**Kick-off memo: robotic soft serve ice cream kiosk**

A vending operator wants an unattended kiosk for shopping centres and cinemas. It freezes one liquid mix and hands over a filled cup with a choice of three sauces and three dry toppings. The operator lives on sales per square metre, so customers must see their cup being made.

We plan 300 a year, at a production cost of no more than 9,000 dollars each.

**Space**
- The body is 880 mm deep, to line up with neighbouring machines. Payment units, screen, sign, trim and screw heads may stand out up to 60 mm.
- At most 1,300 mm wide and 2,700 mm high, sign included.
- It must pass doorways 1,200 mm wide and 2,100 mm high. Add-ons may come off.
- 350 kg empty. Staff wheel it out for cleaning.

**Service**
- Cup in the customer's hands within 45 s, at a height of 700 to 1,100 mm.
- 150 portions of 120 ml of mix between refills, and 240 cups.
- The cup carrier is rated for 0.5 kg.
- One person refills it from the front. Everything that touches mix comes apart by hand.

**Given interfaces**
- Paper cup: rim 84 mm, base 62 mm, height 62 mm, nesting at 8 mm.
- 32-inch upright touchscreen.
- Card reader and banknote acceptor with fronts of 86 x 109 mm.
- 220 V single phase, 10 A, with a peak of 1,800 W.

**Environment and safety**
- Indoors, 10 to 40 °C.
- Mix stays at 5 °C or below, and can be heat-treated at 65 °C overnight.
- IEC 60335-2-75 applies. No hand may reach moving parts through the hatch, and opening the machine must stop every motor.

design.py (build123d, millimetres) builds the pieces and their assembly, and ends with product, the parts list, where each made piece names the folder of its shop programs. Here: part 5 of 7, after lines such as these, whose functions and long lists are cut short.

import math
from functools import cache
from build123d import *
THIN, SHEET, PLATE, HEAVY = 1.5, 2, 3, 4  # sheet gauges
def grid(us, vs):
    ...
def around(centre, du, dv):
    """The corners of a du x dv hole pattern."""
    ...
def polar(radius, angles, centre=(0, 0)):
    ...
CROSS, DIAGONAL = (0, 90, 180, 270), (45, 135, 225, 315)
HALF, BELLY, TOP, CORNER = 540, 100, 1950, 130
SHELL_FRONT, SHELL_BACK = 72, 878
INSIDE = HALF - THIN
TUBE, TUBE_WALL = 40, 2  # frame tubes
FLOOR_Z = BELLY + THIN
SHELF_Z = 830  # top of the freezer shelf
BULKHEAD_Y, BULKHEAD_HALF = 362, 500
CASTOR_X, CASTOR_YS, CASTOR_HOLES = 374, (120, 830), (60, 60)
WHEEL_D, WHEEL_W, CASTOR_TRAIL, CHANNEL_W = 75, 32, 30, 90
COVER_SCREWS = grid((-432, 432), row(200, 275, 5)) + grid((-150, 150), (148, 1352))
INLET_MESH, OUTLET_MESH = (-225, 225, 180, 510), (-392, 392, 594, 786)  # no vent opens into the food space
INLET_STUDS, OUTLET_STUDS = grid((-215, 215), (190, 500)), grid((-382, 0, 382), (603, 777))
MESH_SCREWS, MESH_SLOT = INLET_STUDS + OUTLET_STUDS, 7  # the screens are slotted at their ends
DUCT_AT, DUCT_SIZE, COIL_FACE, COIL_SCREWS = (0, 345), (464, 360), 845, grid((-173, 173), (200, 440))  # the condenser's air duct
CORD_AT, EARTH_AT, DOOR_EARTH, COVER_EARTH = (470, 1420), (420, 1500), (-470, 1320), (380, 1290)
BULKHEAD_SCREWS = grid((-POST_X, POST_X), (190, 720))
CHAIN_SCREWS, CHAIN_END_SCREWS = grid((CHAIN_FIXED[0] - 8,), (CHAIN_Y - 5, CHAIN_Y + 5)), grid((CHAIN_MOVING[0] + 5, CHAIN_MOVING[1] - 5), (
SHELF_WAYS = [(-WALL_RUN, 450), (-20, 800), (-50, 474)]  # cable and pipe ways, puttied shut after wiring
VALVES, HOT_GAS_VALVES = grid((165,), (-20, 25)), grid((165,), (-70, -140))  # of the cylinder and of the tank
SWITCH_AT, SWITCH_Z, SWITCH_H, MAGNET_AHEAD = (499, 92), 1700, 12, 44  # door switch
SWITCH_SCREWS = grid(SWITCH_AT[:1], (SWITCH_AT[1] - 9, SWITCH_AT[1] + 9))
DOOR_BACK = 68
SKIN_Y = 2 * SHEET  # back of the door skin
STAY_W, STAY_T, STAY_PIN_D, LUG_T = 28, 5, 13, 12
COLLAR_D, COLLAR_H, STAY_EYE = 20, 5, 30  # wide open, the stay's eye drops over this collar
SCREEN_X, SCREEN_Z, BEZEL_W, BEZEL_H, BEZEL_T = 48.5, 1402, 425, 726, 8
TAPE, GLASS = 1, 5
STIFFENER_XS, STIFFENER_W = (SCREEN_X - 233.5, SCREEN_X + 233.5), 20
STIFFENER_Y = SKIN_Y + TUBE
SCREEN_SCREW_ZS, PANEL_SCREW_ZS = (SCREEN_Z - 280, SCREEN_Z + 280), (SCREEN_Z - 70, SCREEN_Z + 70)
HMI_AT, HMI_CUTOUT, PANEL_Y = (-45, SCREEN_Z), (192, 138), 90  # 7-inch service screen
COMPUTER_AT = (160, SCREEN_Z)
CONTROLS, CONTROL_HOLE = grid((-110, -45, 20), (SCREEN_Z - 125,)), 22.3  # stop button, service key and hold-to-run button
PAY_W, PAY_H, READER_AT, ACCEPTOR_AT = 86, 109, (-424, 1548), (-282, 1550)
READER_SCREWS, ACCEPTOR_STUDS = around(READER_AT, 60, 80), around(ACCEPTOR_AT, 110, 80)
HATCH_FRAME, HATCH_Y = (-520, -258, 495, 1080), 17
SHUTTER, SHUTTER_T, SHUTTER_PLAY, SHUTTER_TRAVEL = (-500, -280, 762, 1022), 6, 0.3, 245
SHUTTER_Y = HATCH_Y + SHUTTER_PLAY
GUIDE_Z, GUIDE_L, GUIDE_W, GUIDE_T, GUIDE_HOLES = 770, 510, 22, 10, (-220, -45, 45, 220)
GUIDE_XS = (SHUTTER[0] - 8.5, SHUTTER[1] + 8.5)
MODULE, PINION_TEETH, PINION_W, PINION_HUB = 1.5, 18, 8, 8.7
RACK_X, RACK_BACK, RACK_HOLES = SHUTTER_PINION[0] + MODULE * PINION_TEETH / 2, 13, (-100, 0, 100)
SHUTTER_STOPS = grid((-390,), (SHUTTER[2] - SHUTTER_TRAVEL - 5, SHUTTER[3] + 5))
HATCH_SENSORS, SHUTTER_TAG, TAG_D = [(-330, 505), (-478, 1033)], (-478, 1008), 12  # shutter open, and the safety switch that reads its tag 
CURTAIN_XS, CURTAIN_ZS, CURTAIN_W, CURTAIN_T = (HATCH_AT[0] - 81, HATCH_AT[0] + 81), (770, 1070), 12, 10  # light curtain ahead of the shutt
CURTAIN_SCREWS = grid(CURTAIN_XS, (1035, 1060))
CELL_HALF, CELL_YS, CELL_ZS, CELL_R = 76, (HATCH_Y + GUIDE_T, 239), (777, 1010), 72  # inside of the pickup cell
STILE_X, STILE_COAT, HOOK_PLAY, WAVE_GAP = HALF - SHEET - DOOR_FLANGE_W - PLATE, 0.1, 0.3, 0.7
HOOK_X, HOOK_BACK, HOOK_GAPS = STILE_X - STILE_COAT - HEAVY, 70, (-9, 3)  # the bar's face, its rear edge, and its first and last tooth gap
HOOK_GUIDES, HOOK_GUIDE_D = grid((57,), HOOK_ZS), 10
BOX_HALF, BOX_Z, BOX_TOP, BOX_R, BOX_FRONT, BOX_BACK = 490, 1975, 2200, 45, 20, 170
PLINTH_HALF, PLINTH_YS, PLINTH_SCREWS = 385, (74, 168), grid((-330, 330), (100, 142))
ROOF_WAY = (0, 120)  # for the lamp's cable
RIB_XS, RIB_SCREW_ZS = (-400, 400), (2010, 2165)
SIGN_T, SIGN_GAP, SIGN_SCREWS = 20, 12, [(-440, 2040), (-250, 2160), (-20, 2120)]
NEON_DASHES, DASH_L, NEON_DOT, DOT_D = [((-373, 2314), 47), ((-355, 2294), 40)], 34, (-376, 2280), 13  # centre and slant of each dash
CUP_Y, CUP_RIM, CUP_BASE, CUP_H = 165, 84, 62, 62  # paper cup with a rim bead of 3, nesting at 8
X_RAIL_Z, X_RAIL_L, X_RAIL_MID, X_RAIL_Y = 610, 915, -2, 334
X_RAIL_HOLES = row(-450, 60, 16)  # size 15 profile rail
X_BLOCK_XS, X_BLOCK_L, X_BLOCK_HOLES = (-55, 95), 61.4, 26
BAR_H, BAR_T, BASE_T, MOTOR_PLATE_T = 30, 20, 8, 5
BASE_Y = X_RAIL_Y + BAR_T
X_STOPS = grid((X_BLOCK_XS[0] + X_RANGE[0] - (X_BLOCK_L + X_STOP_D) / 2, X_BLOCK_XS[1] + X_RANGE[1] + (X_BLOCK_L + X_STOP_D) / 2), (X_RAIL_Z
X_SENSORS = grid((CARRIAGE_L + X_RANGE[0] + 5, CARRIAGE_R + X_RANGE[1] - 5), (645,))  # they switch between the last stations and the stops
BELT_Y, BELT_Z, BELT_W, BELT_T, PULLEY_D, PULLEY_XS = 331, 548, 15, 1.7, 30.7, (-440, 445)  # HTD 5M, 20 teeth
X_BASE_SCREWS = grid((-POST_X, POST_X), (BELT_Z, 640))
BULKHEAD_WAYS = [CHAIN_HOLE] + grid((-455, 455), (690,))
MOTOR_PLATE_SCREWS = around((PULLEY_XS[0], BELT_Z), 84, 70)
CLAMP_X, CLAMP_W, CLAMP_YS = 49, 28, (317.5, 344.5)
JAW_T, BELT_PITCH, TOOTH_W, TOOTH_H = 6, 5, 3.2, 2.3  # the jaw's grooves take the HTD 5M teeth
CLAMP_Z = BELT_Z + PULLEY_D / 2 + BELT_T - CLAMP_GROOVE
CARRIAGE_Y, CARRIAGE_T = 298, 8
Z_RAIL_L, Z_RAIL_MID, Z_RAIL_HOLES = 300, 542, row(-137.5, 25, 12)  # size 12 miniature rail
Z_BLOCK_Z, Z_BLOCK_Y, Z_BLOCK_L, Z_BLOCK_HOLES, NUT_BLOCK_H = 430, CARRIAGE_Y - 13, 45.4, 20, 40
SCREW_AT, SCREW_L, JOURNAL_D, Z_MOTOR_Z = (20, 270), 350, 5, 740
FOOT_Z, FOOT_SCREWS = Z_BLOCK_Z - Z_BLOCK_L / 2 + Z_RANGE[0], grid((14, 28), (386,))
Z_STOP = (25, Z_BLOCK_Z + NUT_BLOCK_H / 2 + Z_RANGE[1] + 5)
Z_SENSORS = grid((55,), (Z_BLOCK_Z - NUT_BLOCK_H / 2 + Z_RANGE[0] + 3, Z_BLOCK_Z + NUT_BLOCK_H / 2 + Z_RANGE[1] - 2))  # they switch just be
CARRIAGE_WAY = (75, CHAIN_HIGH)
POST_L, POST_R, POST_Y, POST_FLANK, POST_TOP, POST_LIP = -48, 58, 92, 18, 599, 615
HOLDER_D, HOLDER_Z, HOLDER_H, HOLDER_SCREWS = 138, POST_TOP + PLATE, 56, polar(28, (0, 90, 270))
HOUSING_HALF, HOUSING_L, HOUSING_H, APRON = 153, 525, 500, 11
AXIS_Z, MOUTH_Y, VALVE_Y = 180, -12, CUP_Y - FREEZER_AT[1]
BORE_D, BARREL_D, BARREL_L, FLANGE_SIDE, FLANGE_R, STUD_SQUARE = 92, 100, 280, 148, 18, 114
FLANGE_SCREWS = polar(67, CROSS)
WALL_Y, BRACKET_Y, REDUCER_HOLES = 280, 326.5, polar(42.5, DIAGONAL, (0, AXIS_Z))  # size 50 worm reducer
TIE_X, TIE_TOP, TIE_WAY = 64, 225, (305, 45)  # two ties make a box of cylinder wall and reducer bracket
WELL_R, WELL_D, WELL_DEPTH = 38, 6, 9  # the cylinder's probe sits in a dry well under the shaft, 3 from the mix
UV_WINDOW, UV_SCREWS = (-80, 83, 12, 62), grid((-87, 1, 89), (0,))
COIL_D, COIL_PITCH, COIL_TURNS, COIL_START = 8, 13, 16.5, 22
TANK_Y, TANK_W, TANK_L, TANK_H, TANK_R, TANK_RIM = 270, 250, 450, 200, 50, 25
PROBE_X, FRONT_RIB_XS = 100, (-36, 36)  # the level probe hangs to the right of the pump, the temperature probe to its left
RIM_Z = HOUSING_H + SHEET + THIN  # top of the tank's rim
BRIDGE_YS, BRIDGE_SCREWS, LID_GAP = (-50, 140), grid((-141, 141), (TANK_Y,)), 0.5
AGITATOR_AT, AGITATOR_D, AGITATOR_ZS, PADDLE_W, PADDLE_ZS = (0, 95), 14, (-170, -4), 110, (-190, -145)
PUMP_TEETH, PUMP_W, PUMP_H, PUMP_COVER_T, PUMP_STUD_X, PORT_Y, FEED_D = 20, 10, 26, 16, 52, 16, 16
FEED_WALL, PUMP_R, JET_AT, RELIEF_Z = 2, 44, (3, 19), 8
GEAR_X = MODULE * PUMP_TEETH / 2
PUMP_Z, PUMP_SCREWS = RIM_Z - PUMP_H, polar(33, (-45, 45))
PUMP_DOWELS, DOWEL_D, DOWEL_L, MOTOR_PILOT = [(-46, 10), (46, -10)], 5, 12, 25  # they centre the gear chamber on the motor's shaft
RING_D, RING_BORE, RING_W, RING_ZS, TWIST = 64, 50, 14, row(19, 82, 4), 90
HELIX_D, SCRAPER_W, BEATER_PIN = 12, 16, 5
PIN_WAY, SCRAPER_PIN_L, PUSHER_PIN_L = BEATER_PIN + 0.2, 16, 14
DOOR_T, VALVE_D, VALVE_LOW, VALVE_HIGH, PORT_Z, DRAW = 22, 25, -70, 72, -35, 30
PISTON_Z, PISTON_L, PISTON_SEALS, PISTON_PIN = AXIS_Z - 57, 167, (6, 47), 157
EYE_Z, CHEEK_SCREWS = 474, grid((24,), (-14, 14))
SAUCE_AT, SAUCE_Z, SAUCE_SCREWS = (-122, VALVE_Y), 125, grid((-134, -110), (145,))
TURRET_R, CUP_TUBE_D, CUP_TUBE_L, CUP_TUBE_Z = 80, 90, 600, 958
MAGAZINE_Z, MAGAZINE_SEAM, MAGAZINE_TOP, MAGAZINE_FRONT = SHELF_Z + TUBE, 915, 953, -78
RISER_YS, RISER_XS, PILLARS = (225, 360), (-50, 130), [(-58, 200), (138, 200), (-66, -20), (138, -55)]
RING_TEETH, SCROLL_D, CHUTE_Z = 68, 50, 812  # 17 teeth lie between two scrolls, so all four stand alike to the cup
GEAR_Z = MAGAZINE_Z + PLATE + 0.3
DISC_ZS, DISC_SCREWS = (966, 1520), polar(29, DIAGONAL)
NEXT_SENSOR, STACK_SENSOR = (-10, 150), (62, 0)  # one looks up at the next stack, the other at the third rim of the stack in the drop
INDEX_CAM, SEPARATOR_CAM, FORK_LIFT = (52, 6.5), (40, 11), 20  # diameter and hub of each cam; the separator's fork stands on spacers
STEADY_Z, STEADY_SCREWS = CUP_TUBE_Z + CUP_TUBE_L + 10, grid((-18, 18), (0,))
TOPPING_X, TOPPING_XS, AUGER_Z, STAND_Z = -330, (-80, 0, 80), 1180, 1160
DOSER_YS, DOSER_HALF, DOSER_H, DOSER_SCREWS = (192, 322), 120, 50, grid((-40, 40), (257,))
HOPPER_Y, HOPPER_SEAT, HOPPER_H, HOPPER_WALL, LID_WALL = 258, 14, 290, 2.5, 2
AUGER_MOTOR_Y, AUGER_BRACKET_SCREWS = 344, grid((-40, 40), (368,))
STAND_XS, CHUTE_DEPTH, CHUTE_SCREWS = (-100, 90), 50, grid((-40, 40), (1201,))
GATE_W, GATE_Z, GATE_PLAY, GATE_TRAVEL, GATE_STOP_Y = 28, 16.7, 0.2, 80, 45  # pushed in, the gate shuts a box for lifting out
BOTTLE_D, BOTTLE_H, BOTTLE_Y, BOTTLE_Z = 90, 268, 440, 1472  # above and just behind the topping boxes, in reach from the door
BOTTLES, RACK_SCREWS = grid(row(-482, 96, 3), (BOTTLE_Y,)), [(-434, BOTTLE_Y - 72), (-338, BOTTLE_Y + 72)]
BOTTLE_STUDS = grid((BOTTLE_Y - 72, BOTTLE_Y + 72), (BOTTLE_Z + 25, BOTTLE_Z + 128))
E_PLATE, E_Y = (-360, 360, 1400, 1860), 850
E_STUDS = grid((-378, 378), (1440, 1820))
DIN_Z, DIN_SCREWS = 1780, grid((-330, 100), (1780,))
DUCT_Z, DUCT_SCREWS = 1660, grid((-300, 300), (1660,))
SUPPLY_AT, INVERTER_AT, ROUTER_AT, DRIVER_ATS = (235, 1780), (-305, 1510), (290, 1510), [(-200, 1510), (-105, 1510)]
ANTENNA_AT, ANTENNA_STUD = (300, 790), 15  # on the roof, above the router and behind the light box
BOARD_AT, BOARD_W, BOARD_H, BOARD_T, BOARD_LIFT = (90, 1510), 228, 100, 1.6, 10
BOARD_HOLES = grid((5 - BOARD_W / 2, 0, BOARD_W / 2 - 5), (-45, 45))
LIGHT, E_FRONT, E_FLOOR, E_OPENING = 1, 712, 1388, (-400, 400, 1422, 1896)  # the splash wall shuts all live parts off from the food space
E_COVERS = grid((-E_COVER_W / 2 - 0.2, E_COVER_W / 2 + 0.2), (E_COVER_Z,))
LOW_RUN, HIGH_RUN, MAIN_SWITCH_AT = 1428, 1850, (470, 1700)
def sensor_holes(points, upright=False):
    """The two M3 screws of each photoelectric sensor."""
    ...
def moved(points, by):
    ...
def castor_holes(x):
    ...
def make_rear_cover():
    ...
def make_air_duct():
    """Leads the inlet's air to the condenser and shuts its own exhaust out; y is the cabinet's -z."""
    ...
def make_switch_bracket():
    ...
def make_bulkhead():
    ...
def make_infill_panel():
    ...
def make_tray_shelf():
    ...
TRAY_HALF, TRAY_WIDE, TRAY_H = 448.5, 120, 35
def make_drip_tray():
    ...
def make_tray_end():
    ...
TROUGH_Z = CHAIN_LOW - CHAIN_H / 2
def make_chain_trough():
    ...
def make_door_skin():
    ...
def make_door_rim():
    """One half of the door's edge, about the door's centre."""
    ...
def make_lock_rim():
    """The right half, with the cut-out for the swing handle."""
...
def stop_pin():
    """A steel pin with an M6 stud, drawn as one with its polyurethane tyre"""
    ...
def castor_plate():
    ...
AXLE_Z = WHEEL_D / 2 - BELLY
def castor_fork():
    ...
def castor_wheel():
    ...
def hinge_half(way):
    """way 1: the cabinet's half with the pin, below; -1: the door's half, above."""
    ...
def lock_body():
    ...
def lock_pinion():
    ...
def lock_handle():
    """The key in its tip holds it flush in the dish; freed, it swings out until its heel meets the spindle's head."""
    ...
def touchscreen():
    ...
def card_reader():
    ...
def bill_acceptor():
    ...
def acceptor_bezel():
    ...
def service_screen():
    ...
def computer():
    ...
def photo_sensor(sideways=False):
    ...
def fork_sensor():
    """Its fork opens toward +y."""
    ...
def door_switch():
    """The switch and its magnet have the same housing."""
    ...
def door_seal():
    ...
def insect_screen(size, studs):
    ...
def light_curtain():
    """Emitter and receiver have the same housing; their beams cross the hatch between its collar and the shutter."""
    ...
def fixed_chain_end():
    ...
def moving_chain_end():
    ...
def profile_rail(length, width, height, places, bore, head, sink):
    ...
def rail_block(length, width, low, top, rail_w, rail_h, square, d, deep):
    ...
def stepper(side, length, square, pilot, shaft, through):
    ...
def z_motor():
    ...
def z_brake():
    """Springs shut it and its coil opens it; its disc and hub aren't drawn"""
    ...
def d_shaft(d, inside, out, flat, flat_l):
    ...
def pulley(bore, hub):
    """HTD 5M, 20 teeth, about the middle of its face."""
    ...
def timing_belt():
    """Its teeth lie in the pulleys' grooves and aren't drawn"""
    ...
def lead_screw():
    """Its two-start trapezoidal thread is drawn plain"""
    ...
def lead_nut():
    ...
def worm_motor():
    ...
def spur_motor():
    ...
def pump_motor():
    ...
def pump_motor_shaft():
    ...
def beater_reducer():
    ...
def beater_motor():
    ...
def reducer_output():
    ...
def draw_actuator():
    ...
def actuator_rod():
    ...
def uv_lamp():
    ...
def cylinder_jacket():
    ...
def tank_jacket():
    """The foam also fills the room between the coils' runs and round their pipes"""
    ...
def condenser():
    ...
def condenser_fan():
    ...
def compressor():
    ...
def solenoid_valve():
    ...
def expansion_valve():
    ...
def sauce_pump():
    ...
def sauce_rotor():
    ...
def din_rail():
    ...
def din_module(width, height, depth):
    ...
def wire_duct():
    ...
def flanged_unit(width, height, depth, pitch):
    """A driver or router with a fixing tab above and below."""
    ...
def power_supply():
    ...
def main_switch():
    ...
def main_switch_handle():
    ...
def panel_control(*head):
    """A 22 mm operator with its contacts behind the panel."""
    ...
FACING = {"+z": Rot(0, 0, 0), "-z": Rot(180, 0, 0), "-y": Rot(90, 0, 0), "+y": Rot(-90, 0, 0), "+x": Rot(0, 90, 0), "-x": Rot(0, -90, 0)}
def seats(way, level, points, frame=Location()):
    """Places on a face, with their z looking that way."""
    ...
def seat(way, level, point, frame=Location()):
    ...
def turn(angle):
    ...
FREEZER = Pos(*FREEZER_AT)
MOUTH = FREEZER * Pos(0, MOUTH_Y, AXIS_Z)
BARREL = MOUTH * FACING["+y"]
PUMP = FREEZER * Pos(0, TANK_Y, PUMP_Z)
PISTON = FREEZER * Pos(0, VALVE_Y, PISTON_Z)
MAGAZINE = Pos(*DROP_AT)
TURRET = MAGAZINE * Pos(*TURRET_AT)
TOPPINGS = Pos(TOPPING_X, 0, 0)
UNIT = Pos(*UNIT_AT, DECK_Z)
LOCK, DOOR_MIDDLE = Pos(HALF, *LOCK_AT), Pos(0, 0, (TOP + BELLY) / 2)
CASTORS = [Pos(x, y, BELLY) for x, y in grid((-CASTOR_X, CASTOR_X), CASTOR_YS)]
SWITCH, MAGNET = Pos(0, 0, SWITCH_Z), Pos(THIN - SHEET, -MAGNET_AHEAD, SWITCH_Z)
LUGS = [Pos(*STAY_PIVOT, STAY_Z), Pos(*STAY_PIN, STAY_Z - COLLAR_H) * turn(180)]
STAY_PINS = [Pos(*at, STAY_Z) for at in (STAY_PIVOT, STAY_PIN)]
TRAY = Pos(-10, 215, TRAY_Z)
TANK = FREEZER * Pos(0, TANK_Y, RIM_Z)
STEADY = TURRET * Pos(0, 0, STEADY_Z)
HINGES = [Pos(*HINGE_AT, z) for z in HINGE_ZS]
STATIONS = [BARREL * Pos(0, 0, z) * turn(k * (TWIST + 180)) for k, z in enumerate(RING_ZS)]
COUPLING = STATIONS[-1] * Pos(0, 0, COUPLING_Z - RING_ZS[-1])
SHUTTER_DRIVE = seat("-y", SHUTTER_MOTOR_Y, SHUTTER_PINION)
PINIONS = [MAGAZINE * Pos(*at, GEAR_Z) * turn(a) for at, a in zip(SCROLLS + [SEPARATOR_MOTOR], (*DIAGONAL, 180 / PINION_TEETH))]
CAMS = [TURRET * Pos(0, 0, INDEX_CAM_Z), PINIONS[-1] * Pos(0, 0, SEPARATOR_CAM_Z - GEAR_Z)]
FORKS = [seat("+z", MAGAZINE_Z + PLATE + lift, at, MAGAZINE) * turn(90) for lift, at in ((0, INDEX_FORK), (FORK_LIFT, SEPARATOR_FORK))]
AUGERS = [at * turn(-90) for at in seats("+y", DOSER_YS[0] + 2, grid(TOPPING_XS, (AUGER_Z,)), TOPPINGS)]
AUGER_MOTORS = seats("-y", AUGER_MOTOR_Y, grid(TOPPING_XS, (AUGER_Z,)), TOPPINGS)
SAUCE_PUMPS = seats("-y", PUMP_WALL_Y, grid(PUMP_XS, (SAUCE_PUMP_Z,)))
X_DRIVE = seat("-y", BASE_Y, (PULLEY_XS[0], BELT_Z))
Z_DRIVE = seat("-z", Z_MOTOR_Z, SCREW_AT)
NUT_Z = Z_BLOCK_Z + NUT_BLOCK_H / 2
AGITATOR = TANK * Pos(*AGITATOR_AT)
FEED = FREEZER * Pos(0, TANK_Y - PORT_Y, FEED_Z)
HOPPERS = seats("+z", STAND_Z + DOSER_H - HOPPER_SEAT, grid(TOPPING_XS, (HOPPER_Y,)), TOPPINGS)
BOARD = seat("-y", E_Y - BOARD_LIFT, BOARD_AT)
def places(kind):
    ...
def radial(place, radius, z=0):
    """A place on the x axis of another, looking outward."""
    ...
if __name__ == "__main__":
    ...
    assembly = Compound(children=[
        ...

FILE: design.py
        LUGS[1] * make_stay_lug(),  # Deck lug-1
        *[at * turn(90) * nut(8, 14, 6.5) for at in seats("+z", FLOOR_Z + HEAVY, castor_holes(-CASTOR_X) + castor_holes(CASTOR_X))],  # Castor nut
        *[at * hinge_half(1) for at in HINGES],  # Hinge pin half
        *[at * sleeve(5, 0, 0, 12) for at in seats("-y", SHELL_BACK, E_STUDS + [EARTH_AT])],  # Plate stud
        *[at * grommet(50, 44, SHEET) for at in seats("+z", SHELF_Z - SHEET, SHELF_WAYS[:2])],  # Shelf grommet
        *[at * rivet_nut() for at in seats("-y", BULKHEAD_Y + SHEET, BULKHEAD_SCREWS + X_BASE_SCREWS)],  # Post nut
        *[at * rivet_nut() for at in seats("+z", MAGAZINE_Z, grid(RISER_XS, RISER_YS), MAGAZINE)],  # Riser nut
        *[at * castor_plate() for at in CASTORS],  # Castor plate
        *[at * castor_fork() for at in CASTORS],  # Castor fork
        *[at * Pos(0, -CASTOR_TRAIL, AXLE_Z) * FACING["+x"] * castor_wheel() for at in CASTORS],  # Castor wheel
        *[at * hex_bolt(8, 16) for at in seats("-z", BELLY - 3, castor_holes(-CASTOR_X) + castor_holes(CASTOR_X))],  # Castor bolt
        Pos(0, SHELL_BACK, 0) * make_rear_cover(),  # Rear cover-1
        *[at * button_screw(5, 8) for at in seats("+y", SHELL_BACK + SHEET, COVER_SCREWS)],  # Cover screw
        Pos(0, SHELL_BACK, 0) * insect_screen(INLET_MESH, INLET_STUDS),  # Insect screen-1
        Pos(0, SHELL_BACK, 0) * insect_screen(OUTLET_MESH, OUTLET_STUDS),  # Outlet screen-1
        *[at * sleeve(4, 0, 0, 10) for at in seats("-y", SHELL_BACK + SHEET, MESH_SCREWS)],  # Mesh stud
        *[at * nut(4, 7, 3.2) for at in seats("-y", SHELL_BACK - 3, MESH_SCREWS)],  # Mesh nut
        seat("-y", SHELL_BACK + SHEET, COVER_EARTH) * sleeve(5, 0, 0, 12),  # Cover earth stud-1
        seat("-y", SHELL_BACK, COVER_EARTH) * sleeve(12, 5.3, 0, 1),  # Cover earth tag-1
        seat("-y", SHELL_BACK - 1, COVER_EARTH) * nut(5, 8, 4.7),  # Cover earth nut-1
        Pos(0, BULKHEAD_Y, 0) * make_bulkhead(),  # Bulkhead-1
        *[at * grommet(24, 18, SHEET) for at in seats("+y", BULKHEAD_Y, BULKHEAD_WAYS)],  # Bulkhead grommet
        Location() * make_infill_panel(),  # Infill panel-1
        Location() * make_tray_shelf(),  # Tray shelf-1
        TRAY * make_drip_tray(),  # Drip tray-1
        *[TRAY * Pos(side * (TRAY_HALF + THIN / 2), 0, 0) * make_tray_end() for side in (-1, 1)],  # Tray end
        Location() * make_chain_trough(),  # Chain trough-1
        Location() * fixed_chain_end(),  # Fixed chain end-1
        *[at * button_screw(3, 6) for at in seats("+z", TROUGH_Z + 2, CHAIN_SCREWS)],  # Fixed end screw
        Location() * door_seal(),  # Door seal-1
        SWITCH * door_switch(),  # Door switch-1
        *[at * cap_screw(4, 16) for at in seats("+z", SWITCH_H, SWITCH_SCREWS, SWITCH)],  # Switch screw
        Location() * make_door_skin(),  # Door skin-1
        DOOR_MIDDLE * Rot(0, 180, 0) * make_door_rim(),  # Door rim-1
        DOOR_MIDDLE * make_lock_rim(),  # Lock rim-1
        *[at * make_door_stiffener() for at in seats("+z", BELLY + SHEET, grid(STIFFENER_XS, (SKIN_Y + TUBE / 2,)))],  # Door stiffener
        Pos(0, DOOR_BACK, 0) * make_door_flange(),  # Door flange-1

        *[Pos(x + side * (STIFFENER_W + HEAVY) / 2, 0, 0) * make_anti_lift_lug() for x, side in zip(STIFFENER_XS, (-1, 1))],  # Anti-lift lug
        *[at * rivet_nut() for at in seats("+y", STIFFENER_Y, grid(STIFFENER_XS, SCREEN_SCREW_ZS + PANEL_SCREW_ZS))],  # Stiffener nut
        Pos(STILE_X, 0, 0) * make_lock_stile(),  # Lock stile-1
        LOCK * lock_body(),  # Lock body-1
        LOCK * lock_pinion(),  # Lock pinion-1
        LOCK * lock_handle(),  # Lock handle-1
        Pos(HOOK_X, 0, 0) * make_lock_bar(),  # Lock bar-1
        *[at * sleeve(HOOK_GUIDE_D, 6.4, 0, STILE_COAT + HEAVY + WAVE_GAP) for at in seats("-x", STILE_X, HOOK_GUIDES)],  # Bar sleeve
        *[at * sleeve(20, 10.5, 0, 0.5) for at in seats("-x", HOOK_X, HOOK_GUIDES)],  # Bar wave washer
        *[at * sleeve(18, 6.4, 0, 1.6) for at in seats("-x", HOOK_X - WAVE_GAP, HOOK_GUIDES)],  # Bar washer
        Location() * make_hatch_frame(),  # Hatch frame-1
        MAGNET * make_switch_bracket(),  # Magnet bracket-1
        LUGS[0] * make_stay_lug(),  # Door lug-1
        LUGS[0] * turn(Vector(1, 0).get_angle(STAY_WAY)) * make_door_stay(),  # Door stay-1
        *[at * sleeve(STAY_PIN_D, 8.4, 0, STAY_T + 0.5) for at in STAY_PINS],  # Stay sleeve
        LUGS[1] * sleeve(COLLAR_D, 8.4, 0, COLLAR_H),  # Stay collar-1
        LUGS[0] * Pos(0, 0, STAY_T + 0.5) * sleeve(16, 8.4, 0, 1.6),  # Stay washer-1
        LUGS[0] * Pos(0, 0, STAY_T + 2.1) * cap_screw(8, 16),  # Stay screw-1
        STAY_PINS[1] * Pos(0, 0, STAY_T + 0.5) * cap_screw(8, 20),  # Deck pin screw-1
        *[at * hinge_half(-1) for at in HINGES],  # Hinge socket half
        *[at * sleeve(4, 0, 0, 12) for at in seats("+y", SHEET, ACCEPTOR_STUDS)],  # Acceptor stud
        seat("+y", SHEET, DOOR_EARTH) * sleeve(5, 0, 0, 12),  # Door earth stud-1
        seat("+y", SKIN_Y, DOOR_EARTH) * sleeve(12, 5.3, 0, 1),  # Door earth tag-1
        seat("+y", SKIN_Y + 1, DOOR_EARTH) * nut(5, 8, 4.7),  # Door earth nut-1
        Location() * make_main_fascia(),  # Main fascia-1
        Location() * make_side_fascia(),  # Side fascia-1
        Pos(SCREEN_X, 0, SCREEN_Z) * make_screen_bezel(),  # Screen bezel-1
        Location() * make_window_rim(),  # Window rim-1
        Pos(0, SKIN_Y, 0) * make_window_tape(),  # Window tape-1
        Pos(0, SKIN_Y, 0) * make_tall_tape(),  # Tall tape-1
        Pos(0, SKIN_Y + TAPE, 0) * make_window_pane(),  # Window pane-1
        Pos(0, SKIN_Y + TAPE, 0) * make_tall_pane(),  # Tall pane-1
        Pos(SCREEN_X, 0, SCREEN_Z) * touchscreen(),  # Touchscreen-1
        Pos(READER_AT[0], 0, READER_AT[1]) * card_reader(),  # Card reader-1
        Pos(ACCEPTOR_AT[0], 0, ACCEPTOR_AT[1]) * bill_acceptor(),  # Bill acceptor-1
        Pos(ACCEPTOR_AT[0], 0, ACCEPTOR_AT[1]) * acceptor_bezel(),  # Acceptor bezel-1
        *[at * nut(4, 7, 3.2) for at in seats("+y", SKIN_Y + 3, ACCEPTOR_STUDS)],  # Acceptor nut
        Location() * make_service_bracket(),  # Service bracket-1
        Pos(HMI_AT[0], PANEL_Y, HMI_AT[1]) * service_screen(),  # Service screen-1
        Pos(COMPUTER_AT[0], PANEL_Y - THIN, COMPUTER_AT[1]) * computer(),  # Computer-1
        seat("+y", PANEL_Y, CONTROLS[0]) * panel_control((9, 6), (9, 16), (20, 16), (20, 28, 6), (0, 28)),  # Stop button-1
        seat("+y", PANEL_Y, CONTROLS[1]) * panel_control((10, 6), (10, 16, 1), (0, 16)),  # Service key-1
        seat("+y", PANEL_Y, CONTROLS[2]) * panel_control((11, 6), (11, 10, 2), (0, 10)),  # Run button-1
        *[at * nut(22, 27, 4) for at in seats("-y", PANEL_Y - THIN, CONTROLS)],  # Control nut
        MAGNET * door_switch(),  # Door magnet-1
        *[at * cap_screw(4, 16) for at in seats("+z", SWITCH_H, SWITCH_SCREWS, MAGNET)],  # Magnet screw
        Pos(0, SKIN_Y, 0) * make_hatch_collar(),  # Hatch collar-1
        Pos(0, SHUTTER_Y, 0) * make_shutter(),  # Shutter-1
        *[Pos(x, HATCH_Y, GUIDE_Z) * Rot(0, a, 0) * make_shutter_guide() for x, a in zip(GUIDE_XS, (0, 180))],  # Shutter guide
        Pos(RACK_X, SHUTTER_Y + SHUTTER_T, SHUTTER_MID) * make_shutter_rack(),  # Shutter rack-1
        *[at * button_screw(3, 14) for at in seats("+y", SHUTTER_Y + SHUTTER_T + PINION_W, RACK_SCREWS_AT)],  # Rack screw
        Location() * make_shutter_bracket(),  # Shutter bracket-1
        SHUTTER_DRIVE * turn(90) * worm_motor(),  # Shutter motor-1
        SHUTTER_DRIVE * d_shaft(8, 27, 15, 7, 12),  # Shutter motor shaft-1
        SHUTTER_DRIVE * Pos(0, 0, 2.3) * make_pinion(),  # Shutter pinion-1
        radial(SHUTTER_DRIVE, 9, 6.8) * set_screw(4, 6),  # Shutter set screw-1
        *[at * buffer(10, 8) for at in seats("+y", HATCH_Y, SHUTTER_STOPS)],  # Shutter stop
        seat("+y", HATCH_Y, HATCH_SENSORS[0]) * turn(180) * photo_sensor(True),  # Hatch sensor-1
        seat("+y", HATCH_Y, HATCH_SENSORS[1]) * photo_sensor(True),  # Shutter switch-1
        seat("+y", SHUTTER_Y, SHUTTER_TAG) * sleeve(TAG_D, 0, 0, SHUTTER_T),  # Shutter tag-1
        *[Pos(x, HATCH_Y - SHEET, 0) * light_curtain() for x in CURTAIN_XS],  # Light curtain
        *[at * button_screw(3, 8) for at in seats("+y", HATCH_Y, CURTAIN_SCREWS)],  # Curtain screw
        Location() * make_cell_wall(),  # Cell wall-1
        Pos(0, 0, CELL_ZS[0]) * make_cell_floor(),  # Cell floor-1
        Pos(0, 0, CELL_ZS[1]) * make_cell_roof(),  # Cell roof-1
        Location() * make_cell_bracket(),  # Cell bracket-1
        Pos(0, sum(PLINTH_YS) / 2, TOP) * make_plinth(),  # Plinth-1
        *[at * clinch_nut(6) for at in seats("+z", TOP + PLATE, PLINTH_SCREWS)],  # Plinth nut
        seat("+z", TOP - THIN, ROOF_WAY) * grommet(20, 14, THIN + PLATE),  # Roof grommet-1
        Location() * make_box_wrap(),  # Box wrap-1
        Pos(0, BOX_FRONT, 0) * make_box_front(),  # Box front-1
        *[Pos(x, BOX_BACK - THIN, 0) * make_box_rib() for x in RIB_XS],  # Box rib
        Pos(0, BOX_BACK, 0) * make_box_back(),  # Box back-1
        seat("+z", BOX_Z, ROOF_WAY) * grommet(20, 14, THIN),  # Box grommet-1
        Pos(0, BOX_FRONT + THIN, 0) * make_diffuser(),  # Diffuser-1
        seat("-y", BOX_BACK - THIN, (220, 2083)) * brick(300, 140, 4, 3),  # LED panel-1
        Pos(0, BOX_FRONT - SIGN_GAP, 0) * make_sign(),  # Sign-1
        Pos(0, BOX_FRONT - SIGN_GAP - SIGN_T, 0) * make_neon_figure(),  # Neon figure-1
        *[seat("-y", BOX_FRONT - SIGN_GAP - SIGN_T, at) * turn(slant) * make_neon_dash() for at, slant in NEON_DASHES],  # Neon dash
        seat("-y", BOX_FRONT - SIGN_GAP - SIGN_T, NEON_DOT) * make_neon_dot(),  # Neon dot-1
        *[at * sleeve(16, 5.3, 0, SIGN_GAP) for at in seats("-y", BOX_FRONT, SIGN_SCREWS)],  # Sign standoff
        *[at * button_screw(5, 25) for at in seats("+y", BOX_FRONT + THIN, SIGN_SCREWS)],  # Sign screw
        Pos(0, BASE_Y, 0) * make_x_base(),  # X base-1
        *[at * cap_screw(5, 20) for at in seats("-y", BASE_Y, X_BASE_SCREWS)],  # X base screw
        Pos(X_RAIL_MID, X_RAIL_Y + BAR_T / 2, X_RAIL_Z) * make_rail_bar(),  # Rail bar-1
        seat("-y", X_RAIL_Y, (X_RAIL_MID, X_RAIL_Z)) * profile_rail(X_RAIL_L, 15, 15, X_RAIL_HOLES, 4.5, 7.5, 5.3),  # X rail-1
        *[at * rail_block(X_BLOCK_L, 34, 4.3, 28, 15, 15, X_BLOCK_HOLES, 4, 5) for at in seats("-y", X_RAIL_Y, grid(X_BLOCK_XS, (X_RAIL_Z,)))],  # X block
        *[at * cap_screw(4, 35) for at in seats("-y", X_RAIL_Y - 9.7, X_RAIL_SCREWS)],  # X rail screw
        *[at * stop_pin() for at in seats("-y", BASE_Y, X_STOPS)],  # X stop
        *[at * photo_sensor() for at in seats("-y", BASE_Y, X_SENSORS)],  # X sensor
        Pos(PULLEY_XS[0], BASE_Y, BELT_Z) * make_x_motor_plate(),  # X motor plate-1
        *[at * cap_screw(5, 12) for at in seats("-y", BASE_Y - MOTOR_PLATE_T, MOTOR_PLATE_SCREWS)],  # Motor plate screw
        X_DRIVE * stepper(56.4, 76, NEMA_23, 38.1, 8, True),  # X motor-1
        X_DRIVE * d_shaft(8, 69, 21, 7.5, 15),  # X motor shaft-1
        *[at * cap_screw(5, 10) for at in seats("+y", BASE_Y + 5, around((PULLEY_XS[0], BELT_Z), NEMA_23, NEMA_23))],  # X motor screw
        seat("-y", BELT_Y, (PULLEY_XS[0], BELT_Z)) * pulley(8, True),  # X pulley-1
        radial(X_DRIVE, 11.5, BASE_Y - BELT_Y - 14) * set_screw(4, 8),  # Pulley set screw-1
        seat("-y", BASE_Y, (PULLEY_XS[1], BELT_Z)) * make_idler_axle(),  # Idler axle-1
        seat("-y", BELT_Y, (PULLEY_XS[1], BELT_Z)) * pulley(10.02, False),  # X idler-1
        seat("-y", BELT_Y - 10.2, (PULLEY_XS[1], BELT_Z)) * sleeve(12, 6.1, 0, 0.5),  # Idler washer-1
        seat("-y", BELT_Y - 10.7, (PULLEY_XS[1], BELT_Z)) * button_screw(6, 40),  # Idler screw-1
        Location() * timing_belt(),  # X belt-1
        Location() * make_belt_cover(),  # Belt cover-1
        Pos(0, CARRIAGE_Y, 0) * make_carriage_plate(),  # Carriage plate-1
        *[at * cap_screw(4, 12) for at in seats("-y", CARRIAGE_Y, X_BLOCK_SCREWS)],  # X block screw
        seat("+y", CARRIAGE_Y, CARRIAGE_WAY) * grommet(30, 24, CARRIAGE_T),  # Carriage grommet-1
        Pos(CLAMP_X, 0, 0) * make_belt_clamp(),  # Belt clamp-1
        Pos(CLAMP_X, 0, CLAMP_Z) * make_clamp_jaw(),  # Clamp jaw-1
        *[at * cap_screw(4, 16) for at in seats("-z", CLAMP_Z - JAW_T, grid((CLAMP_X,), CLAMP_YS))],  # Jaw screw
        Location() * moving_chain_end(),  # Moving chain end-1
        seat("-y", CARRIAGE_Y, (0, Z_RAIL_MID)) * turn(90) * profile_rail(Z_RAIL_L, 12, 8, Z_RAIL_HOLES, 3.5, 6, 4.5),  # Z rail-1
        seat("-y", CARRIAGE_Y, (0, Z_BLOCK_Z)) * turn(90) * rail_block(Z_BLOCK_L, 27, 3, 13, 12, 8, Z_BLOCK_HOLES, 3, 3.5),  # Z block-1
        Location() * make_lift_bracket(),  # Lift bracket-1
        Z_DRIVE * z_motor(),  # Z motor-1
        Z_DRIVE * z_brake(),  # Z brake-1
        Z_DRIVE * lead_screw(),  # Lead screw-1
        seat("+z", NUT_Z, SCREW_AT) * lead_nut(),  # Lead nut-1
        *[at * cap_screw(3, 6) for at in seats("-z", Z_MOTOR_Z - PLATE, around(SCREW_AT, NEMA_17, NEMA_17))],  # Z motor screw
        Pos(0, 0, FOOT_Z) * make_screw_foot(),  # Screw foot-1
        seat("+z", FOOT_Z - 6, SCREW_AT) * sleeve(16, 8.6, 0, 5),  # Foot bearing outer ring-1
        seat("+z", FOOT_Z - 6, SCREW_AT) * sleeve(8.5, JOURNAL_D, 0, 5),  # Foot bearing inner ring-1
        seat("-y", CARRIAGE_Y, Z_STOP) * sleeve(10, 4.3, 0, 12),  # Z stop-1
        seat("-y", CARRIAGE_Y - 12, Z_STOP) * cap_screw(4, 20),  # Z stop screw-1
        *[at * turn(90) * photo_sensor(True) for at in seats("-y", CARRIAGE_Y, Z_SENSORS)],  # Z sensor
        Pos(0, 0, Z_BLOCK_Z) * make_nut_block(),  # Nut block-1
        Location() * make_holder_post(),  # Holder post-1
        Pos(POST_R, 0, 0) * make_post_cheek(),  # Post cheek-1
        Pos(0, 0, POST_TOP) * make_holder_seat(),  # Holder seat-1
        Pos(0, CUP_Y, HOLDER_Z) * make_cup_holder(),  # Cup holder-1
        *[at * button_screw(4, 12) for at in seats("-z", POST_TOP, HOLDER_SCREWS, Pos(0, CUP_Y, 0))],  # Holder screw
        Pos(0, CUP_Y, POST_TOP) * turned((0, -35), (6, -35), (6, 3), (9, 3), (9, 8), (6, 8), (6, 14), (0, 14)),  # Cup sensor-1
        *[at * nut(12, 18, 6) for at in [seat("-z", POST_TOP, (0, CUP_Y)), *seats("-z", 0, grid((PROBE_X, -PROBE_X), (0,)), TANK), seat("-z", TOP - THIN, ANTENNA_AT)]],  # Sensor nut
        Location() * make_right_cover(),  # Right cover-1
        Location() * make_left_cover(),  # Left cover-1
        Location() * make_motor_hood(),  # Motor hood-1
        FREEZER * make_freezer_base(),  # Freezer base-1
        FREEZER * make_freezer_front(),  # Freezer front-1
        FREEZER * make_freezer_back(),  # Freezer back-1
        FREEZER * make_reducer_bracket(),  # Reducer bracket-1
        FREEZER * Pos(0, 0, HOUSING_H) * make_freezer_top(),  # Freezer top-1
        FREEZER * Pos(0, WALL_Y, 0) * make_cylinder_wall(),  # Cylinder wall-1
        *[FREEZER * Pos(x, 0, 0) * make_reducer_tie() for x in (-TIE_X - PLATE, TIE_X)],  # Reducer tie
        *[FREEZER * Pos(x, 0, 0) * make_freezer_side() for x in (-HOUSING_HALF, HOUSING_HALF - THIN)],  # Freezer side
        *[FREEZER * Pos(x, 0, 0) * make_front_rib() for x in FRONT_RIB_XS],  # Front rib
        FREEZER * uv_lamp(),  # UV lamp-1
        *[at * button_screw(4, 8) for at in seats("-y", 0, UV_SCREWS, FREEZER)],  # Lamp screw
        FREEZER * beater_reducer(),  # Beater reducer-1
        FREEZER * beater_motor(),  # Beater motor-1
        COUPLING * reducer_output(),  # Reducer output-1
        *[at * hex_bolt(8, 16) for at in seats("-y", BRACKET_Y, REDUCER_HOLES, FREEZER)],  # Reducer screw
        COUPLING * make_drive_coupling(),  # Drive coupling-1
        COUPLING * Pos(KEY_FLOOR, 0, KEY_AT) * parallel_key(KEY_W, 7, KEY_L),  # Coupling key-1
        COUPLING * Pos(0, 0, 122) * sleeve(34, 8.4, 0, 3),  # Coupling washer-1
        COUPLING * Pos(0, 0, 125) * cap_screw(8, 16),  # Coupling screw-1
        BARREL * make_cylinder(),  # Cylinder-1
        BARREL * make_cylinder_flange(),  # Cylinder flange-1
        BARREL * Pos(0, 0, BARREL_L) * make_cylinder_end(),  # Cylinder end-1
        BARREL * Pos(0, 0, BARREL_L + END_T + PLATE) * circlip(),  # Cylinder circlip-1
        BARREL * Pos(0, WELL_R, BARREL_L + END_T) * well_probe(),  # Cylinder probe-1
        BARREL * Pos(0, 0, COIL_START) * turn(180) * make_evaporator(),  # Evaporator-1
        BARREL * cylinder_jacket(),  # Cylinder jacket-1
        *[at * cap_screw(5, 10) for at in seats("-y", 6, FLANGE_SCREWS, MOUTH)],  # Flange screw
        BARREL * Pos(0, 0, BARREL_L) * sleeve(23, 20.08, 7, 22),  # Rear bush-1
        BARREL * Pos(0, 0, BARREL_L) * sleeve(35, 19.8, 0, 7),  # Rear seal-1
        STATIONS[-1] * make_beater_shaft(),  # Beater shaft-1
        *[at * make_beater_ring() for at in STATIONS[:-1]],  # Beater ring
        *[STATIONS[0] * turn(90 - TWIST / 2 + a) * make_beater_helix() for a in (0, 180)],  # Beater helix
        *[at * sleeve(BEATER_PIN, 0, 0, SCRAPER_PIN_L) for at in [radial(at, RING_BORE / 2 + 0.5, z) for at in STATIONS[:-1] for z in (0, SCRAPER_L - RING_W)]],  # Scraper pin
        *[at * make_scraper() for at in STATIONS[:-1]],  # Scraper
        BARREL * make_end_pusher(),  # End pusher-1
        radial(STATIONS[0] * turn(90), RING_D / 2 - PUSHER_PIN_L) * sleeve(BEATER_PIN, 0, 0, PUSHER_PIN_L),  # Pusher pin-1
        BARREL * make_beater_idler(),  # Beater idler-1
        MOUTH * make_freezer_door(),  # Freezer door-1
        seat("-y", -1.2, (0, 0), MOUTH) * o_ring(103, 3),  # Door O-ring-1
        *[at * sleeve(8, 0, -50, 0) for at in seats("+y", 11, around((0, 0), STUD_SQUARE, STUD_SQUARE), MOUTH)],  # Door stud
        *[at * star_knob() for at in seats("-y", -DOOR_T, around((0, 0), STUD_SQUARE, STUD_SQUARE), MOUTH)],  # Door knob
        PISTON * make_draw_piston(),  # Draw piston-1
        *[PISTON * Pos(0, 0, z) * o_ring(20, 3) for z in PISTON_SEALS],  # Piston O-ring
        FREEZER * Pos(0, VALVE_Y, AXIS_Z + VALVE_LOW) * make_star_nozzle(),  # Star nozzle-1
        FREEZER * draw_actuator(),  # Draw actuator-1
        PISTON * actuator_rod(),  # Actuator rod-1
        radial(PISTON, VALVE_D / 2, PISTON_PIN) * turned((0, -30), (3, -30), (3, -27.6), (2.5, -27.6), (2.5, -25.4), (3, -25.4), (3, 0), (5, 0), (5, 2), (0, 2)),  # Piston pin-1
        radial(PISTON, -VALVE_D / 2 - 2.5, PISTON_PIN) * sleeve(11, 5, 0, 2),  # Piston clip-1
        *[FREEZER * Pos(0, 0, EYE_Z) * Rot(0, a, 0) * make_actuator_cheek() for a in (0, 180)],  # Actuator cheek
        *[at * button_screw(5, 8) for at in seats("-y", -PLATE, CHEEK_HOLES, FREEZER)],  # Cheek screw
        seat("+x", 8 + PLATE, (VALVE_Y, EYE_Z), FREEZER) * cap_screw(6, 30),  # Actuator bolt-1
        seat("-x", -8 - PLATE, (VALVE_Y, EYE_Z), FREEZER) * nut(6, 10, 7),  # Actuator nut-1
        *[at * sleeve(6, 3.2, 0, SENSOR_LIFT) for at in seats("-y", 0, FRONT_SENSOR_HOLES, FREEZER)],  # Sensor spacer
        seat("-y", -SENSOR_LIFT, DOOR_SENSOR, FREEZER) * turn(90) * photo_sensor(True),  # Freezer door sensor-1
        FREEZER * make_sauce_bracket(),  # Sauce bracket-1
        *[at * make_sauce_nozzle() for at in seats("+z", SAUCE_Z, SAUCE_NOZZLES, FREEZER)],  # Sauce nozzle
        TANK * make_mix_tank(),  # Mix tank-1
        TANK * Pos(0, 0, -TANK_H - THIN - COIL_D / 2) * make_tank_coil(),  # Tank coil-1
        TANK * make_wall_coil(),  # Wall coil-1
        TANK * tank_jacket(),  # Tank jacket-1
        TANK * Pos(-PROBE_X, 0, 0) * probe(175),  # Temperature probe-1
        FREEZER * Pos(0, TANK_Y - PORT_Y, FEED_LOW) * make_feed_socket(),  # Feed socket-1
        FEED * make_feed_tube(),  # Feed tube-1
        FEED * Pos(0, 0, FEED_L) * check_valve(),  # Check valve-1
        TANK * make_tank_lid(),  # Tank lid-1
        TANK * make_rear_lid(),  # Rear lid-1
        seat("+z", THIN, KNOB_AT, TANK) * turned((2.5, 0), (7, 0), (7, 10), (12.5, 14, 3), (12.5, 22, 4), (0, 22), (0, 12), (2.5, 12)),  # Lid knob-1
        seat("-z", 0, KNOB_AT, TANK) * button_screw(5, 10),  # Lid knob screw-1
        TANK * make_pump_bridge(),  # Pump bridge-1
        *[at * thumb_screw(5, 10) for at in seats("+z", RIM_Z + PLATE, BRIDGE_SCREWS, FREEZER)],  # Bridge screw
        *[at * sleeve(4, 0, 0, 16) for at in seats("+z", 0, AGITATOR_STUDS, AGITATOR)],  # Agitator stud
        AGITATOR * make_agitator_housing(),  # Agitator housing-1
        AGITATOR * sleeve(16, 5.8, 0, 7),  # Agitator seal-1
        AGITATOR * Pos(0, 0, PLATE + AGITATOR_GROOVE[2] / 2) * o_ring(21, 1.5),  # Agitator O-ring-1

        *[at * turned((2, 0), (4, 0), (4, 5.2), (8, 5.2), (8, 9.2), (2, 9.2)) for at in seats("+z", AGITATOR_FLANGE, AGITATOR_STUDS, AGITATOR)],  # Agitator nut
        seat("-z", AGITATOR_FACE, AGITATOR_AT, TANK) * spur_motor(),  # Agitator motor-1
        seat("-z", AGITATOR_FACE, AGITATOR_AT, TANK) * d_shaft(6, 14, 40, 5.5, 12),  # Agitator motor shaft-1
        AGITATOR * make_agitator_shaft(),  # Agitator shaft-1
        AGITATOR * make_agitator_paddle(),  # Agitator paddle-1
        radial(AGITATOR, 8.5, AGITATOR_SCREW_Z) * thumb_screw(4, 6),  # Agitator screw-1
        seat("-z", PUMP_H + PLATE, (-GEAR_X, 0), PUMP) * pump_motor(),  # Pump motor-1
        seat("-z", PUMP_H + PLATE, (-GEAR_X, 0), PUMP) * pump_motor_shaft(),  # Pump motor shaft-1
        PUMP * make_pump_body(),  # Pump body-1
        *[at * cap_screw(5, 10) for at in seats("+z", PUMP_H + PLATE, PUMP_SCREWS, PUMP)],  # Pump screw
        PUMP * Pos(-GEAR_X, 0, PUMP_H - 12) * sleeve(22, 7.8, 0, 7),  # Pump seal-1
        PUMP * Pos(-GEAR_X, 0, PUMP_H - 5) * sleeve(27, 12, 0, 5),  # Seal retainer-1
        *[at * sleeve(DOWEL_D, 0, 0, DOWEL_L) for at in seats("+z", PUMP_H + PLATE - DOWEL_L, PUMP_DOWELS, PUMP)],  # Pump dowel
        PUMP * Pos(2.8 - GEAR_X, 0, 5) * parallel_key(2, 2, 8),  # Pump key-1
        seat("+z", PUMP_H, JET_AT, PUMP) * turned((0.18, -6), (2, -6), (2, 0), (3, 0), (3, 6), (0.18, 6)),  # Air jet-1
        seat("-y", -PUMP_R - 0.02, (0, RELIEF_Z), PUMP) * turned((0, -8), (4, -8), (4, 0), (6, 0), (6, 20), (0, 20)),  # Relief valve-1
        PUMP * Pos(GEAR_X, 0, 0.5) * sleeve(8, 0, 0, 20),  # Idler pin-1
        PUMP * Pos(-GEAR_X, 0, 0.05) * make_pump_drive_gear(),  # Pump drive gear-1
        PUMP * Pos(GEAR_X, 0, 0.05) * turn(180 / PUMP_TEETH) * make_pump_idler_gear(),  # Pump idler gear-1
        PUMP * Pos(0, 0, 1) * o_ring(71, 2.5),  # Pump O-ring-1
        *[at * sleeve(6, 0, -40, 0) for at in seats("+z", 10, grid((-PUMP_STUD_X, PUMP_STUD_X), (0,)), PUMP)],  # Pump stud
        PUMP * make_pump_cover(),  # Pump cover-1
        *[at * turned((3, 0), (6, 0), (6, 7.8), (12, 7.8), (12, 13.8), (3, 13.8)) for at in seats("-z", -PUMP_COVER_T, grid((-PUMP_STUD_X, PUMP_STUD_X), (0,)), PUMP)],  # Pump nut
        PUMP * Pos(0, PORT_Y, 10 - PUMP_COVER_T - SUCTION_L) * make_suction_tube(),  # Suction tube-1
        *[FEED * Pos(0, 0, z) * o_ring(13.5, 1.5) for z in FEED_SEAL_ZS],  # Feed O-ring
        TANK * Pos(PROBE_X, 0, 0) * probe(160),  # Level probe-1
        UNIT * condenser(),  # Condenser-1
        UNIT * Pos(0, -105, 2) * compressor(),  # Compressor-1
        seat("+y", 0, (0, 175), UNIT) * condenser_fan(),  # Condenser fan-1
        *[at * solenoid_valve() for at in seats("+z", 140, VALVES, UNIT)],  # Solenoid valve
        *[at * expansion_valve() for at in seats("+z", 190, VALVES, UNIT)],  # Expansion valve
        *[at * turn(90) * solenoid_valve() for at in seats("+z", 140, HOT_GAS_VALVES, UNIT)],  # Hot gas valve
        seat("+y", COIL_FACE, DUCT_AT) * make_air_duct(),  # Air duct-1
        MAGAZINE * make_magazine_tray(),  # Magazine tray-1
        MAGAZINE * Pos(0, 0, CHUTE_Z) * make_cup_chute(),  # Cup chute-1
        MAGAZINE * make_magazine_top(),  # Magazine top-1
        *[at * cap_screw(5, 16) for at in seats("+z", MAGAZINE_Z + PLATE, grid(RISER_XS, RISER_YS), MAGAZINE)],  # Magazine screw
        *[at * make_pillar() for at in seats("+z", MAGAZINE_Z + PLATE, PILLARS, MAGAZINE)],  # Pillar
        *[at * button_screw(5, 10) for at in seats("-z", MAGAZINE_Z, PILLARS, MAGAZINE) + seats("+z", MAGAZINE_TOP, PILLARS, MAGAZINE)],  # Pillar screw
        seat("+z", MAGAZINE_Z, SEPARATOR_MOTOR, MAGAZINE) * turn(180) * worm_motor(),  # Separator motor-1
        PINIONS[-1] * Pos(0, 0, MAGAZINE_Z - GEAR_Z) * d_shaft(8, 27, 30, 7, 27),  # Separator motor shaft-1
        TURRET * Pos(0, 0, MAGAZINE_Z) * turn(270) * worm_motor(),  # Turret motor-1
        TURRET * Pos(0, 0, MAGAZINE_Z) * d_shaft(8, 27, 30, 7, 27),  # Turret motor shaft-1
        MAGAZINE * Pos(0, 0, GEAR_Z) * make_ring_gear(),  # Ring gear-1
        *[at * make_scroll() for at in PINIONS[:-1]],  # Scroll
        *[at * make_scroll_spindle() for at in PINIONS[:-1]],  # Scroll spindle
        *[at * make_pinion() for at in PINIONS],  # Scroll pinion
        *[radial(at, SCROLL_FLAT + 6, 4.5) * set_screw(4, 6) for at in PINIONS[:-1]],  # Scroll set screw
        radial(PINIONS[-1], 9, 4.5) * set_screw(4, 6),  # Separator set screw-1
        CAMS[0] * make_index_cam(),  # Index cam-1
        CAMS[1] * make_separator_cam(),  # Separator cam-1
        *[radial(at, CAM_HUB / 2, CAM_SCREW_Z) * set_screw(4, 6) for at in CAMS],  # Cam set screw
        *[at * fork_sensor() for at in FORKS],  # Fork sensor
        *[at * sleeve(6, 3.2, -FORK_LIFT, 0) for at in seats("+z", 0, sensor_holes([(0, 0)]), FORKS[1])],  # Fork spacer
        seat("-z", MAGAZINE_TOP - PLATE, STACK_SENSOR, MAGAZINE) * turn(90) * photo_sensor(True),  # Stack sensor-1
        seat("+z", MAGAZINE_Z + PLATE, NEXT_SENSOR, MAGAZINE) * photo_sensor(),  # Magazine sensor-1
        *[at * cap_screw(3, 14) for at in seats("+z", MAGAZINE_Z + PLATE + 11, sensor_holes([NEXT_SENSOR]), MAGAZINE) + seats("-z", MAGAZINE_TOP - PLATE - 11, sensor_holes([STACK_SENSOR], True), MAGAZINE)],  # Magazine sensor screw
        TURRET * Pos(0, 0, MAGAZINE_TOP) * make_thrust_bush(),  # Thrust bush-1
        TURRET * Pos(0, 0, SPINDLE_Z) * make_turret_spindle(),  # Turret spindle-1
        radial(TURRET, 9, SPINDLE_Z + SPINDLE_SCREW_Z) * set_screw(4, 6),  # Spindle set screw-1
        *[TURRET * Pos(0, 0, z) * make_turret_disc() for z in DISC_ZS],  # Turret disc
        *[at * make_cup_tube() for at in seats("+z", CUP_TUBE_Z, polar(TURRET_R, CROSS), TURRET)],  # Cup tube
        STEADY * make_steady_pin(),  # Steady pin-1
        *[at * sleeve(10, 5.3, 0, 1) for at in seats("+z", 8, STEADY_SCREWS, STEADY)],  # Steady washer
        *[at * cap_screw(5, 16) for at in seats("+z", 9, STEADY_SCREWS, STEADY)],  # Steady screw
        *[at * button_screw(4, 12) for at in seats("-z", SPINDLE_Z + SPINDLE_SEAT, DISC_SCREWS, TURRET)],  # Disc screw
        TOPPINGS * make_doser_block(),  # Doser block-1
        *[at * cap_screw(5, 55) for at in seats("+z", STAND_Z + DOSER_H, DOSER_SCREWS, TOPPINGS)],  # Doser screw
        TOPPINGS * make_auger_bracket(),  # Auger bracket-1
        *[at * turn(180) * spur_motor() for at in AUGER_MOTORS],  # Auger motor
        *[at * turn(90) * d_shaft(6, 14, 21, 5.5, 12) for at in AUGER_MOTORS],  # Auger motor shaft
        *[at * button_screw(3, 6) for at in seats("-y", AUGER_MOTOR_Y - SHEET, AUGER_MOTOR_SCREWS, TOPPINGS)],  # Auger motor screw
        *[at * make_auger() for at in AUGERS],  # Auger
        *[radial(at, 8.5, AUGER_L - 8) * set_screw(4, 6) for at in AUGERS],  # Auger set screw
        *[at * make_topping_box() for at in HOPPERS],  # Topping box
        *[at * Pos(0, 0, GATE_Z) * make_topping_gate() for at in HOPPERS],  # Topping gate
        *[seat("-z", GATE_Z, (0, GATE_STOP_Y), at) * button_screw(3, 4) for at in HOPPERS],  # Gate screw
        *[at * Pos(0, 0, HOPPER_H) * make_topping_lid() for at in HOPPERS],  # Topping lid
        TOPPINGS * Pos(0, DOSER_YS[0], 0) * make_chute_back(),  # Chute back-1
        TOPPINGS * Pos(0, DOSER_YS[0] - THIN, 0) * make_chute_slope(),  # Chute slope-1
        TOPPINGS * Pos(0, DOSER_YS[0] - THIN, 0) * make_chute_wall(),  # Chute wall-1
        TOPPINGS * Pos(0, DOSER_YS[0] - THIN - CHUTE_DEPTH, 0) * make_chute_front(),  # Chute front-1
        Location() * make_pump_bracket(),  # Pump bracket-1
        *[at * sauce_pump() for at in SAUCE_PUMPS],  # Sauce pump
        *[at * sauce_rotor() for at in SAUCE_PUMPS],  # Sauce rotor
        Pos(-INSIDE, 0, 0) * make_shelf_end(),  # Shelf end-1
        Location() * make_bottle_shelf(),  # Bottle shelf-1
        *[at * nut(5, 8, 4.7) for at in seats("+x", PLATE - INSIDE, BOTTLE_STUDS)],  # Wall nut
        Location() * make_bottle_rack(),  # Bottle rack-1
        *[at * turned((0, 0), (BOTTLE_D / 2, 0, 6), (BOTTLE_D / 2, 220, 25), (20, 245), (20, BOTTLE_H), (0, BOTTLE_H)) for at in seats("+z", BOTTLE_Z, BOTTLES)],  # Sauce bottle
        Location() * make_electrical_plate(),  # Electrical plate-1
        *[at * nut(5, 8, 4.7) for at in seats("-y", SHELL_BACK - 2 * SHEET, E_STUDS) + seats("-y", SHELL_BACK - SHEET - 1, [EARTH_AT])],  # Plate nut
        seat("-y", SHELL_BACK - SHEET, EARTH_AT) * sleeve(12, 5.3, 0, 1),  # Earth tag-1
        seat("+y", SHELL_BACK, CORD_AT) * turned((0, -28), (10, -28), (10, 0), (14, 0), (14, 2), (8, 2), (8, -12), (0, -12)),  # Mains inlet-1
        seat("-y", SHELL_BACK - SHEET, CORD_AT) * nut(20, 26, 6),  # Inlet nut-1
        seat("-y", E_Y, (0, DIN_Z)) * din_rail(),  # DIN rail-1
        seat("-y", E_Y, (-336, DIN_Z)) * din_module(18, 82, 72),  # Line breaker-1
        seat("-y", E_Y, (-300, DIN_Z)) * din_module(36, 82, 72),  # Breaker-1
        seat("-y", E_Y, (-250, DIN_Z)) * din_module(45, 80, 84),  # Contactor-1
        seat("-y", E_Y, (-215, DIN_Z)) * din_module(23, 100, 110),  # Safety relay-1
        seat("-y", E_Y, (-135, DIN_Z)) * din_module(96, 56, 48),  # Terminal row-1
        seat("-y", E_Y, (5, DIN_Z)) * din_module(150, 90, 76),  # PLC-1
        seat("-y", E_Y, (100, DIN_Z)) * din_module(23, 100, 110),  # Hatch relay-1
        seat("-y", E_Y, (0, DUCT_Z)) * wire_duct(),  # Wire duct-1
        seat("-y", E_Y, SUPPLY_AT) * power_supply(),  # Power supply-1
        seat("-y", E_Y, INVERTER_AT) * flanged_unit(72, 142, 125, 160),  # Inverter-1
        *[at * flanged_unit(75, 98, 34, 112) for at in seats("-y", E_Y, DRIVER_ATS)],  # Stepper driver
        seat("-y", E_Y, ROUTER_AT) * flanged_unit(70, 90, 26, 104),  # Router-1
        seat("+z", TOP, ANTENNA_AT) * turned((0, -ANTENNA_STUD), (6, -ANTENNA_STUD), (6, 0), (23, 0), (23, 15, 6), (0, 15)),  # Antenna-1
        *[at * sleeve(4.2, 3, 0, BOARD_LIFT + SHEET) for at in seats("-y", E_Y + SHEET, moved(BOARD_HOLES, BOARD_AT))],  # Board standoff
        BOARD * make_output_board(),  # Output board-1
        *[at * button_screw(3, 6) for at in seats("+z", BOARD_T, BOARD_HOLES, BOARD)],  # Board screw
        seat("-y", E_FRONT + LIGHT, MAIN_SWITCH_AT) * main_switch(),  # Main switch-1
        seat("-y", E_FRONT, MAIN_SWITCH_AT) * main_switch_handle(),  # Main switch handle-1
        *[at * make_electrical_cover() for at in seats("-y", E_FRONT, E_COVERS)],  # Electrical cover
        *[at * clinch_nut(3) for at in places("Clinch nut M3")],  # Clinch nut M3
        *[at * clinch_nut(4) for at in places("Clinch nut M4")],  # Clinch nut M4
        *[at * clinch_nut(5) for at in places("Clinch nut M5")],  # Clinch nut M5
        *[at * button_screw(4, 6) for at in places("Button screw M4x6")],  # Button screw M4x6
        *[at * button_screw(4, 8) for at in places("Button screw M4x8")],  # Button screw M4x8
        *[at * button_screw(4, 10) for at in places("Button screw M4x10")],  # Button screw M4x10
        *[at * button_screw(4, 16) for at in places("Button screw M4x16")],  # Button screw M4x16
        *[at * button_screw(5, 12) for at in places("Button screw M5x12")],  # Button screw M5x12
        *[at * cap_screw(3, 10) for at in places("Cap screw M3x10")],  # Cap screw M3x10
        *[at * cap_screw(3, 16) for at in places("Cap screw M3x16")],  # Cap screw M3x16
        *[at * cap_screw(3, 30) for at in places("Cap screw M3x30")],  # Cap screw M3x30
        *[at * cap_screw(5, 8) for at in places("Cap screw M5x8")],  # Cap screw M5x8
        *[at * cap_screw(6, 10) for at in places("Cap screw M6x10")],  # Cap screw M6x10
    ])

    THREE, FOUR = (1, 2, 3), (1, 2, 3, 4)
    product = {
        "name": "Robotic soft serve ice cream kiosk",
        "yearly": 300,
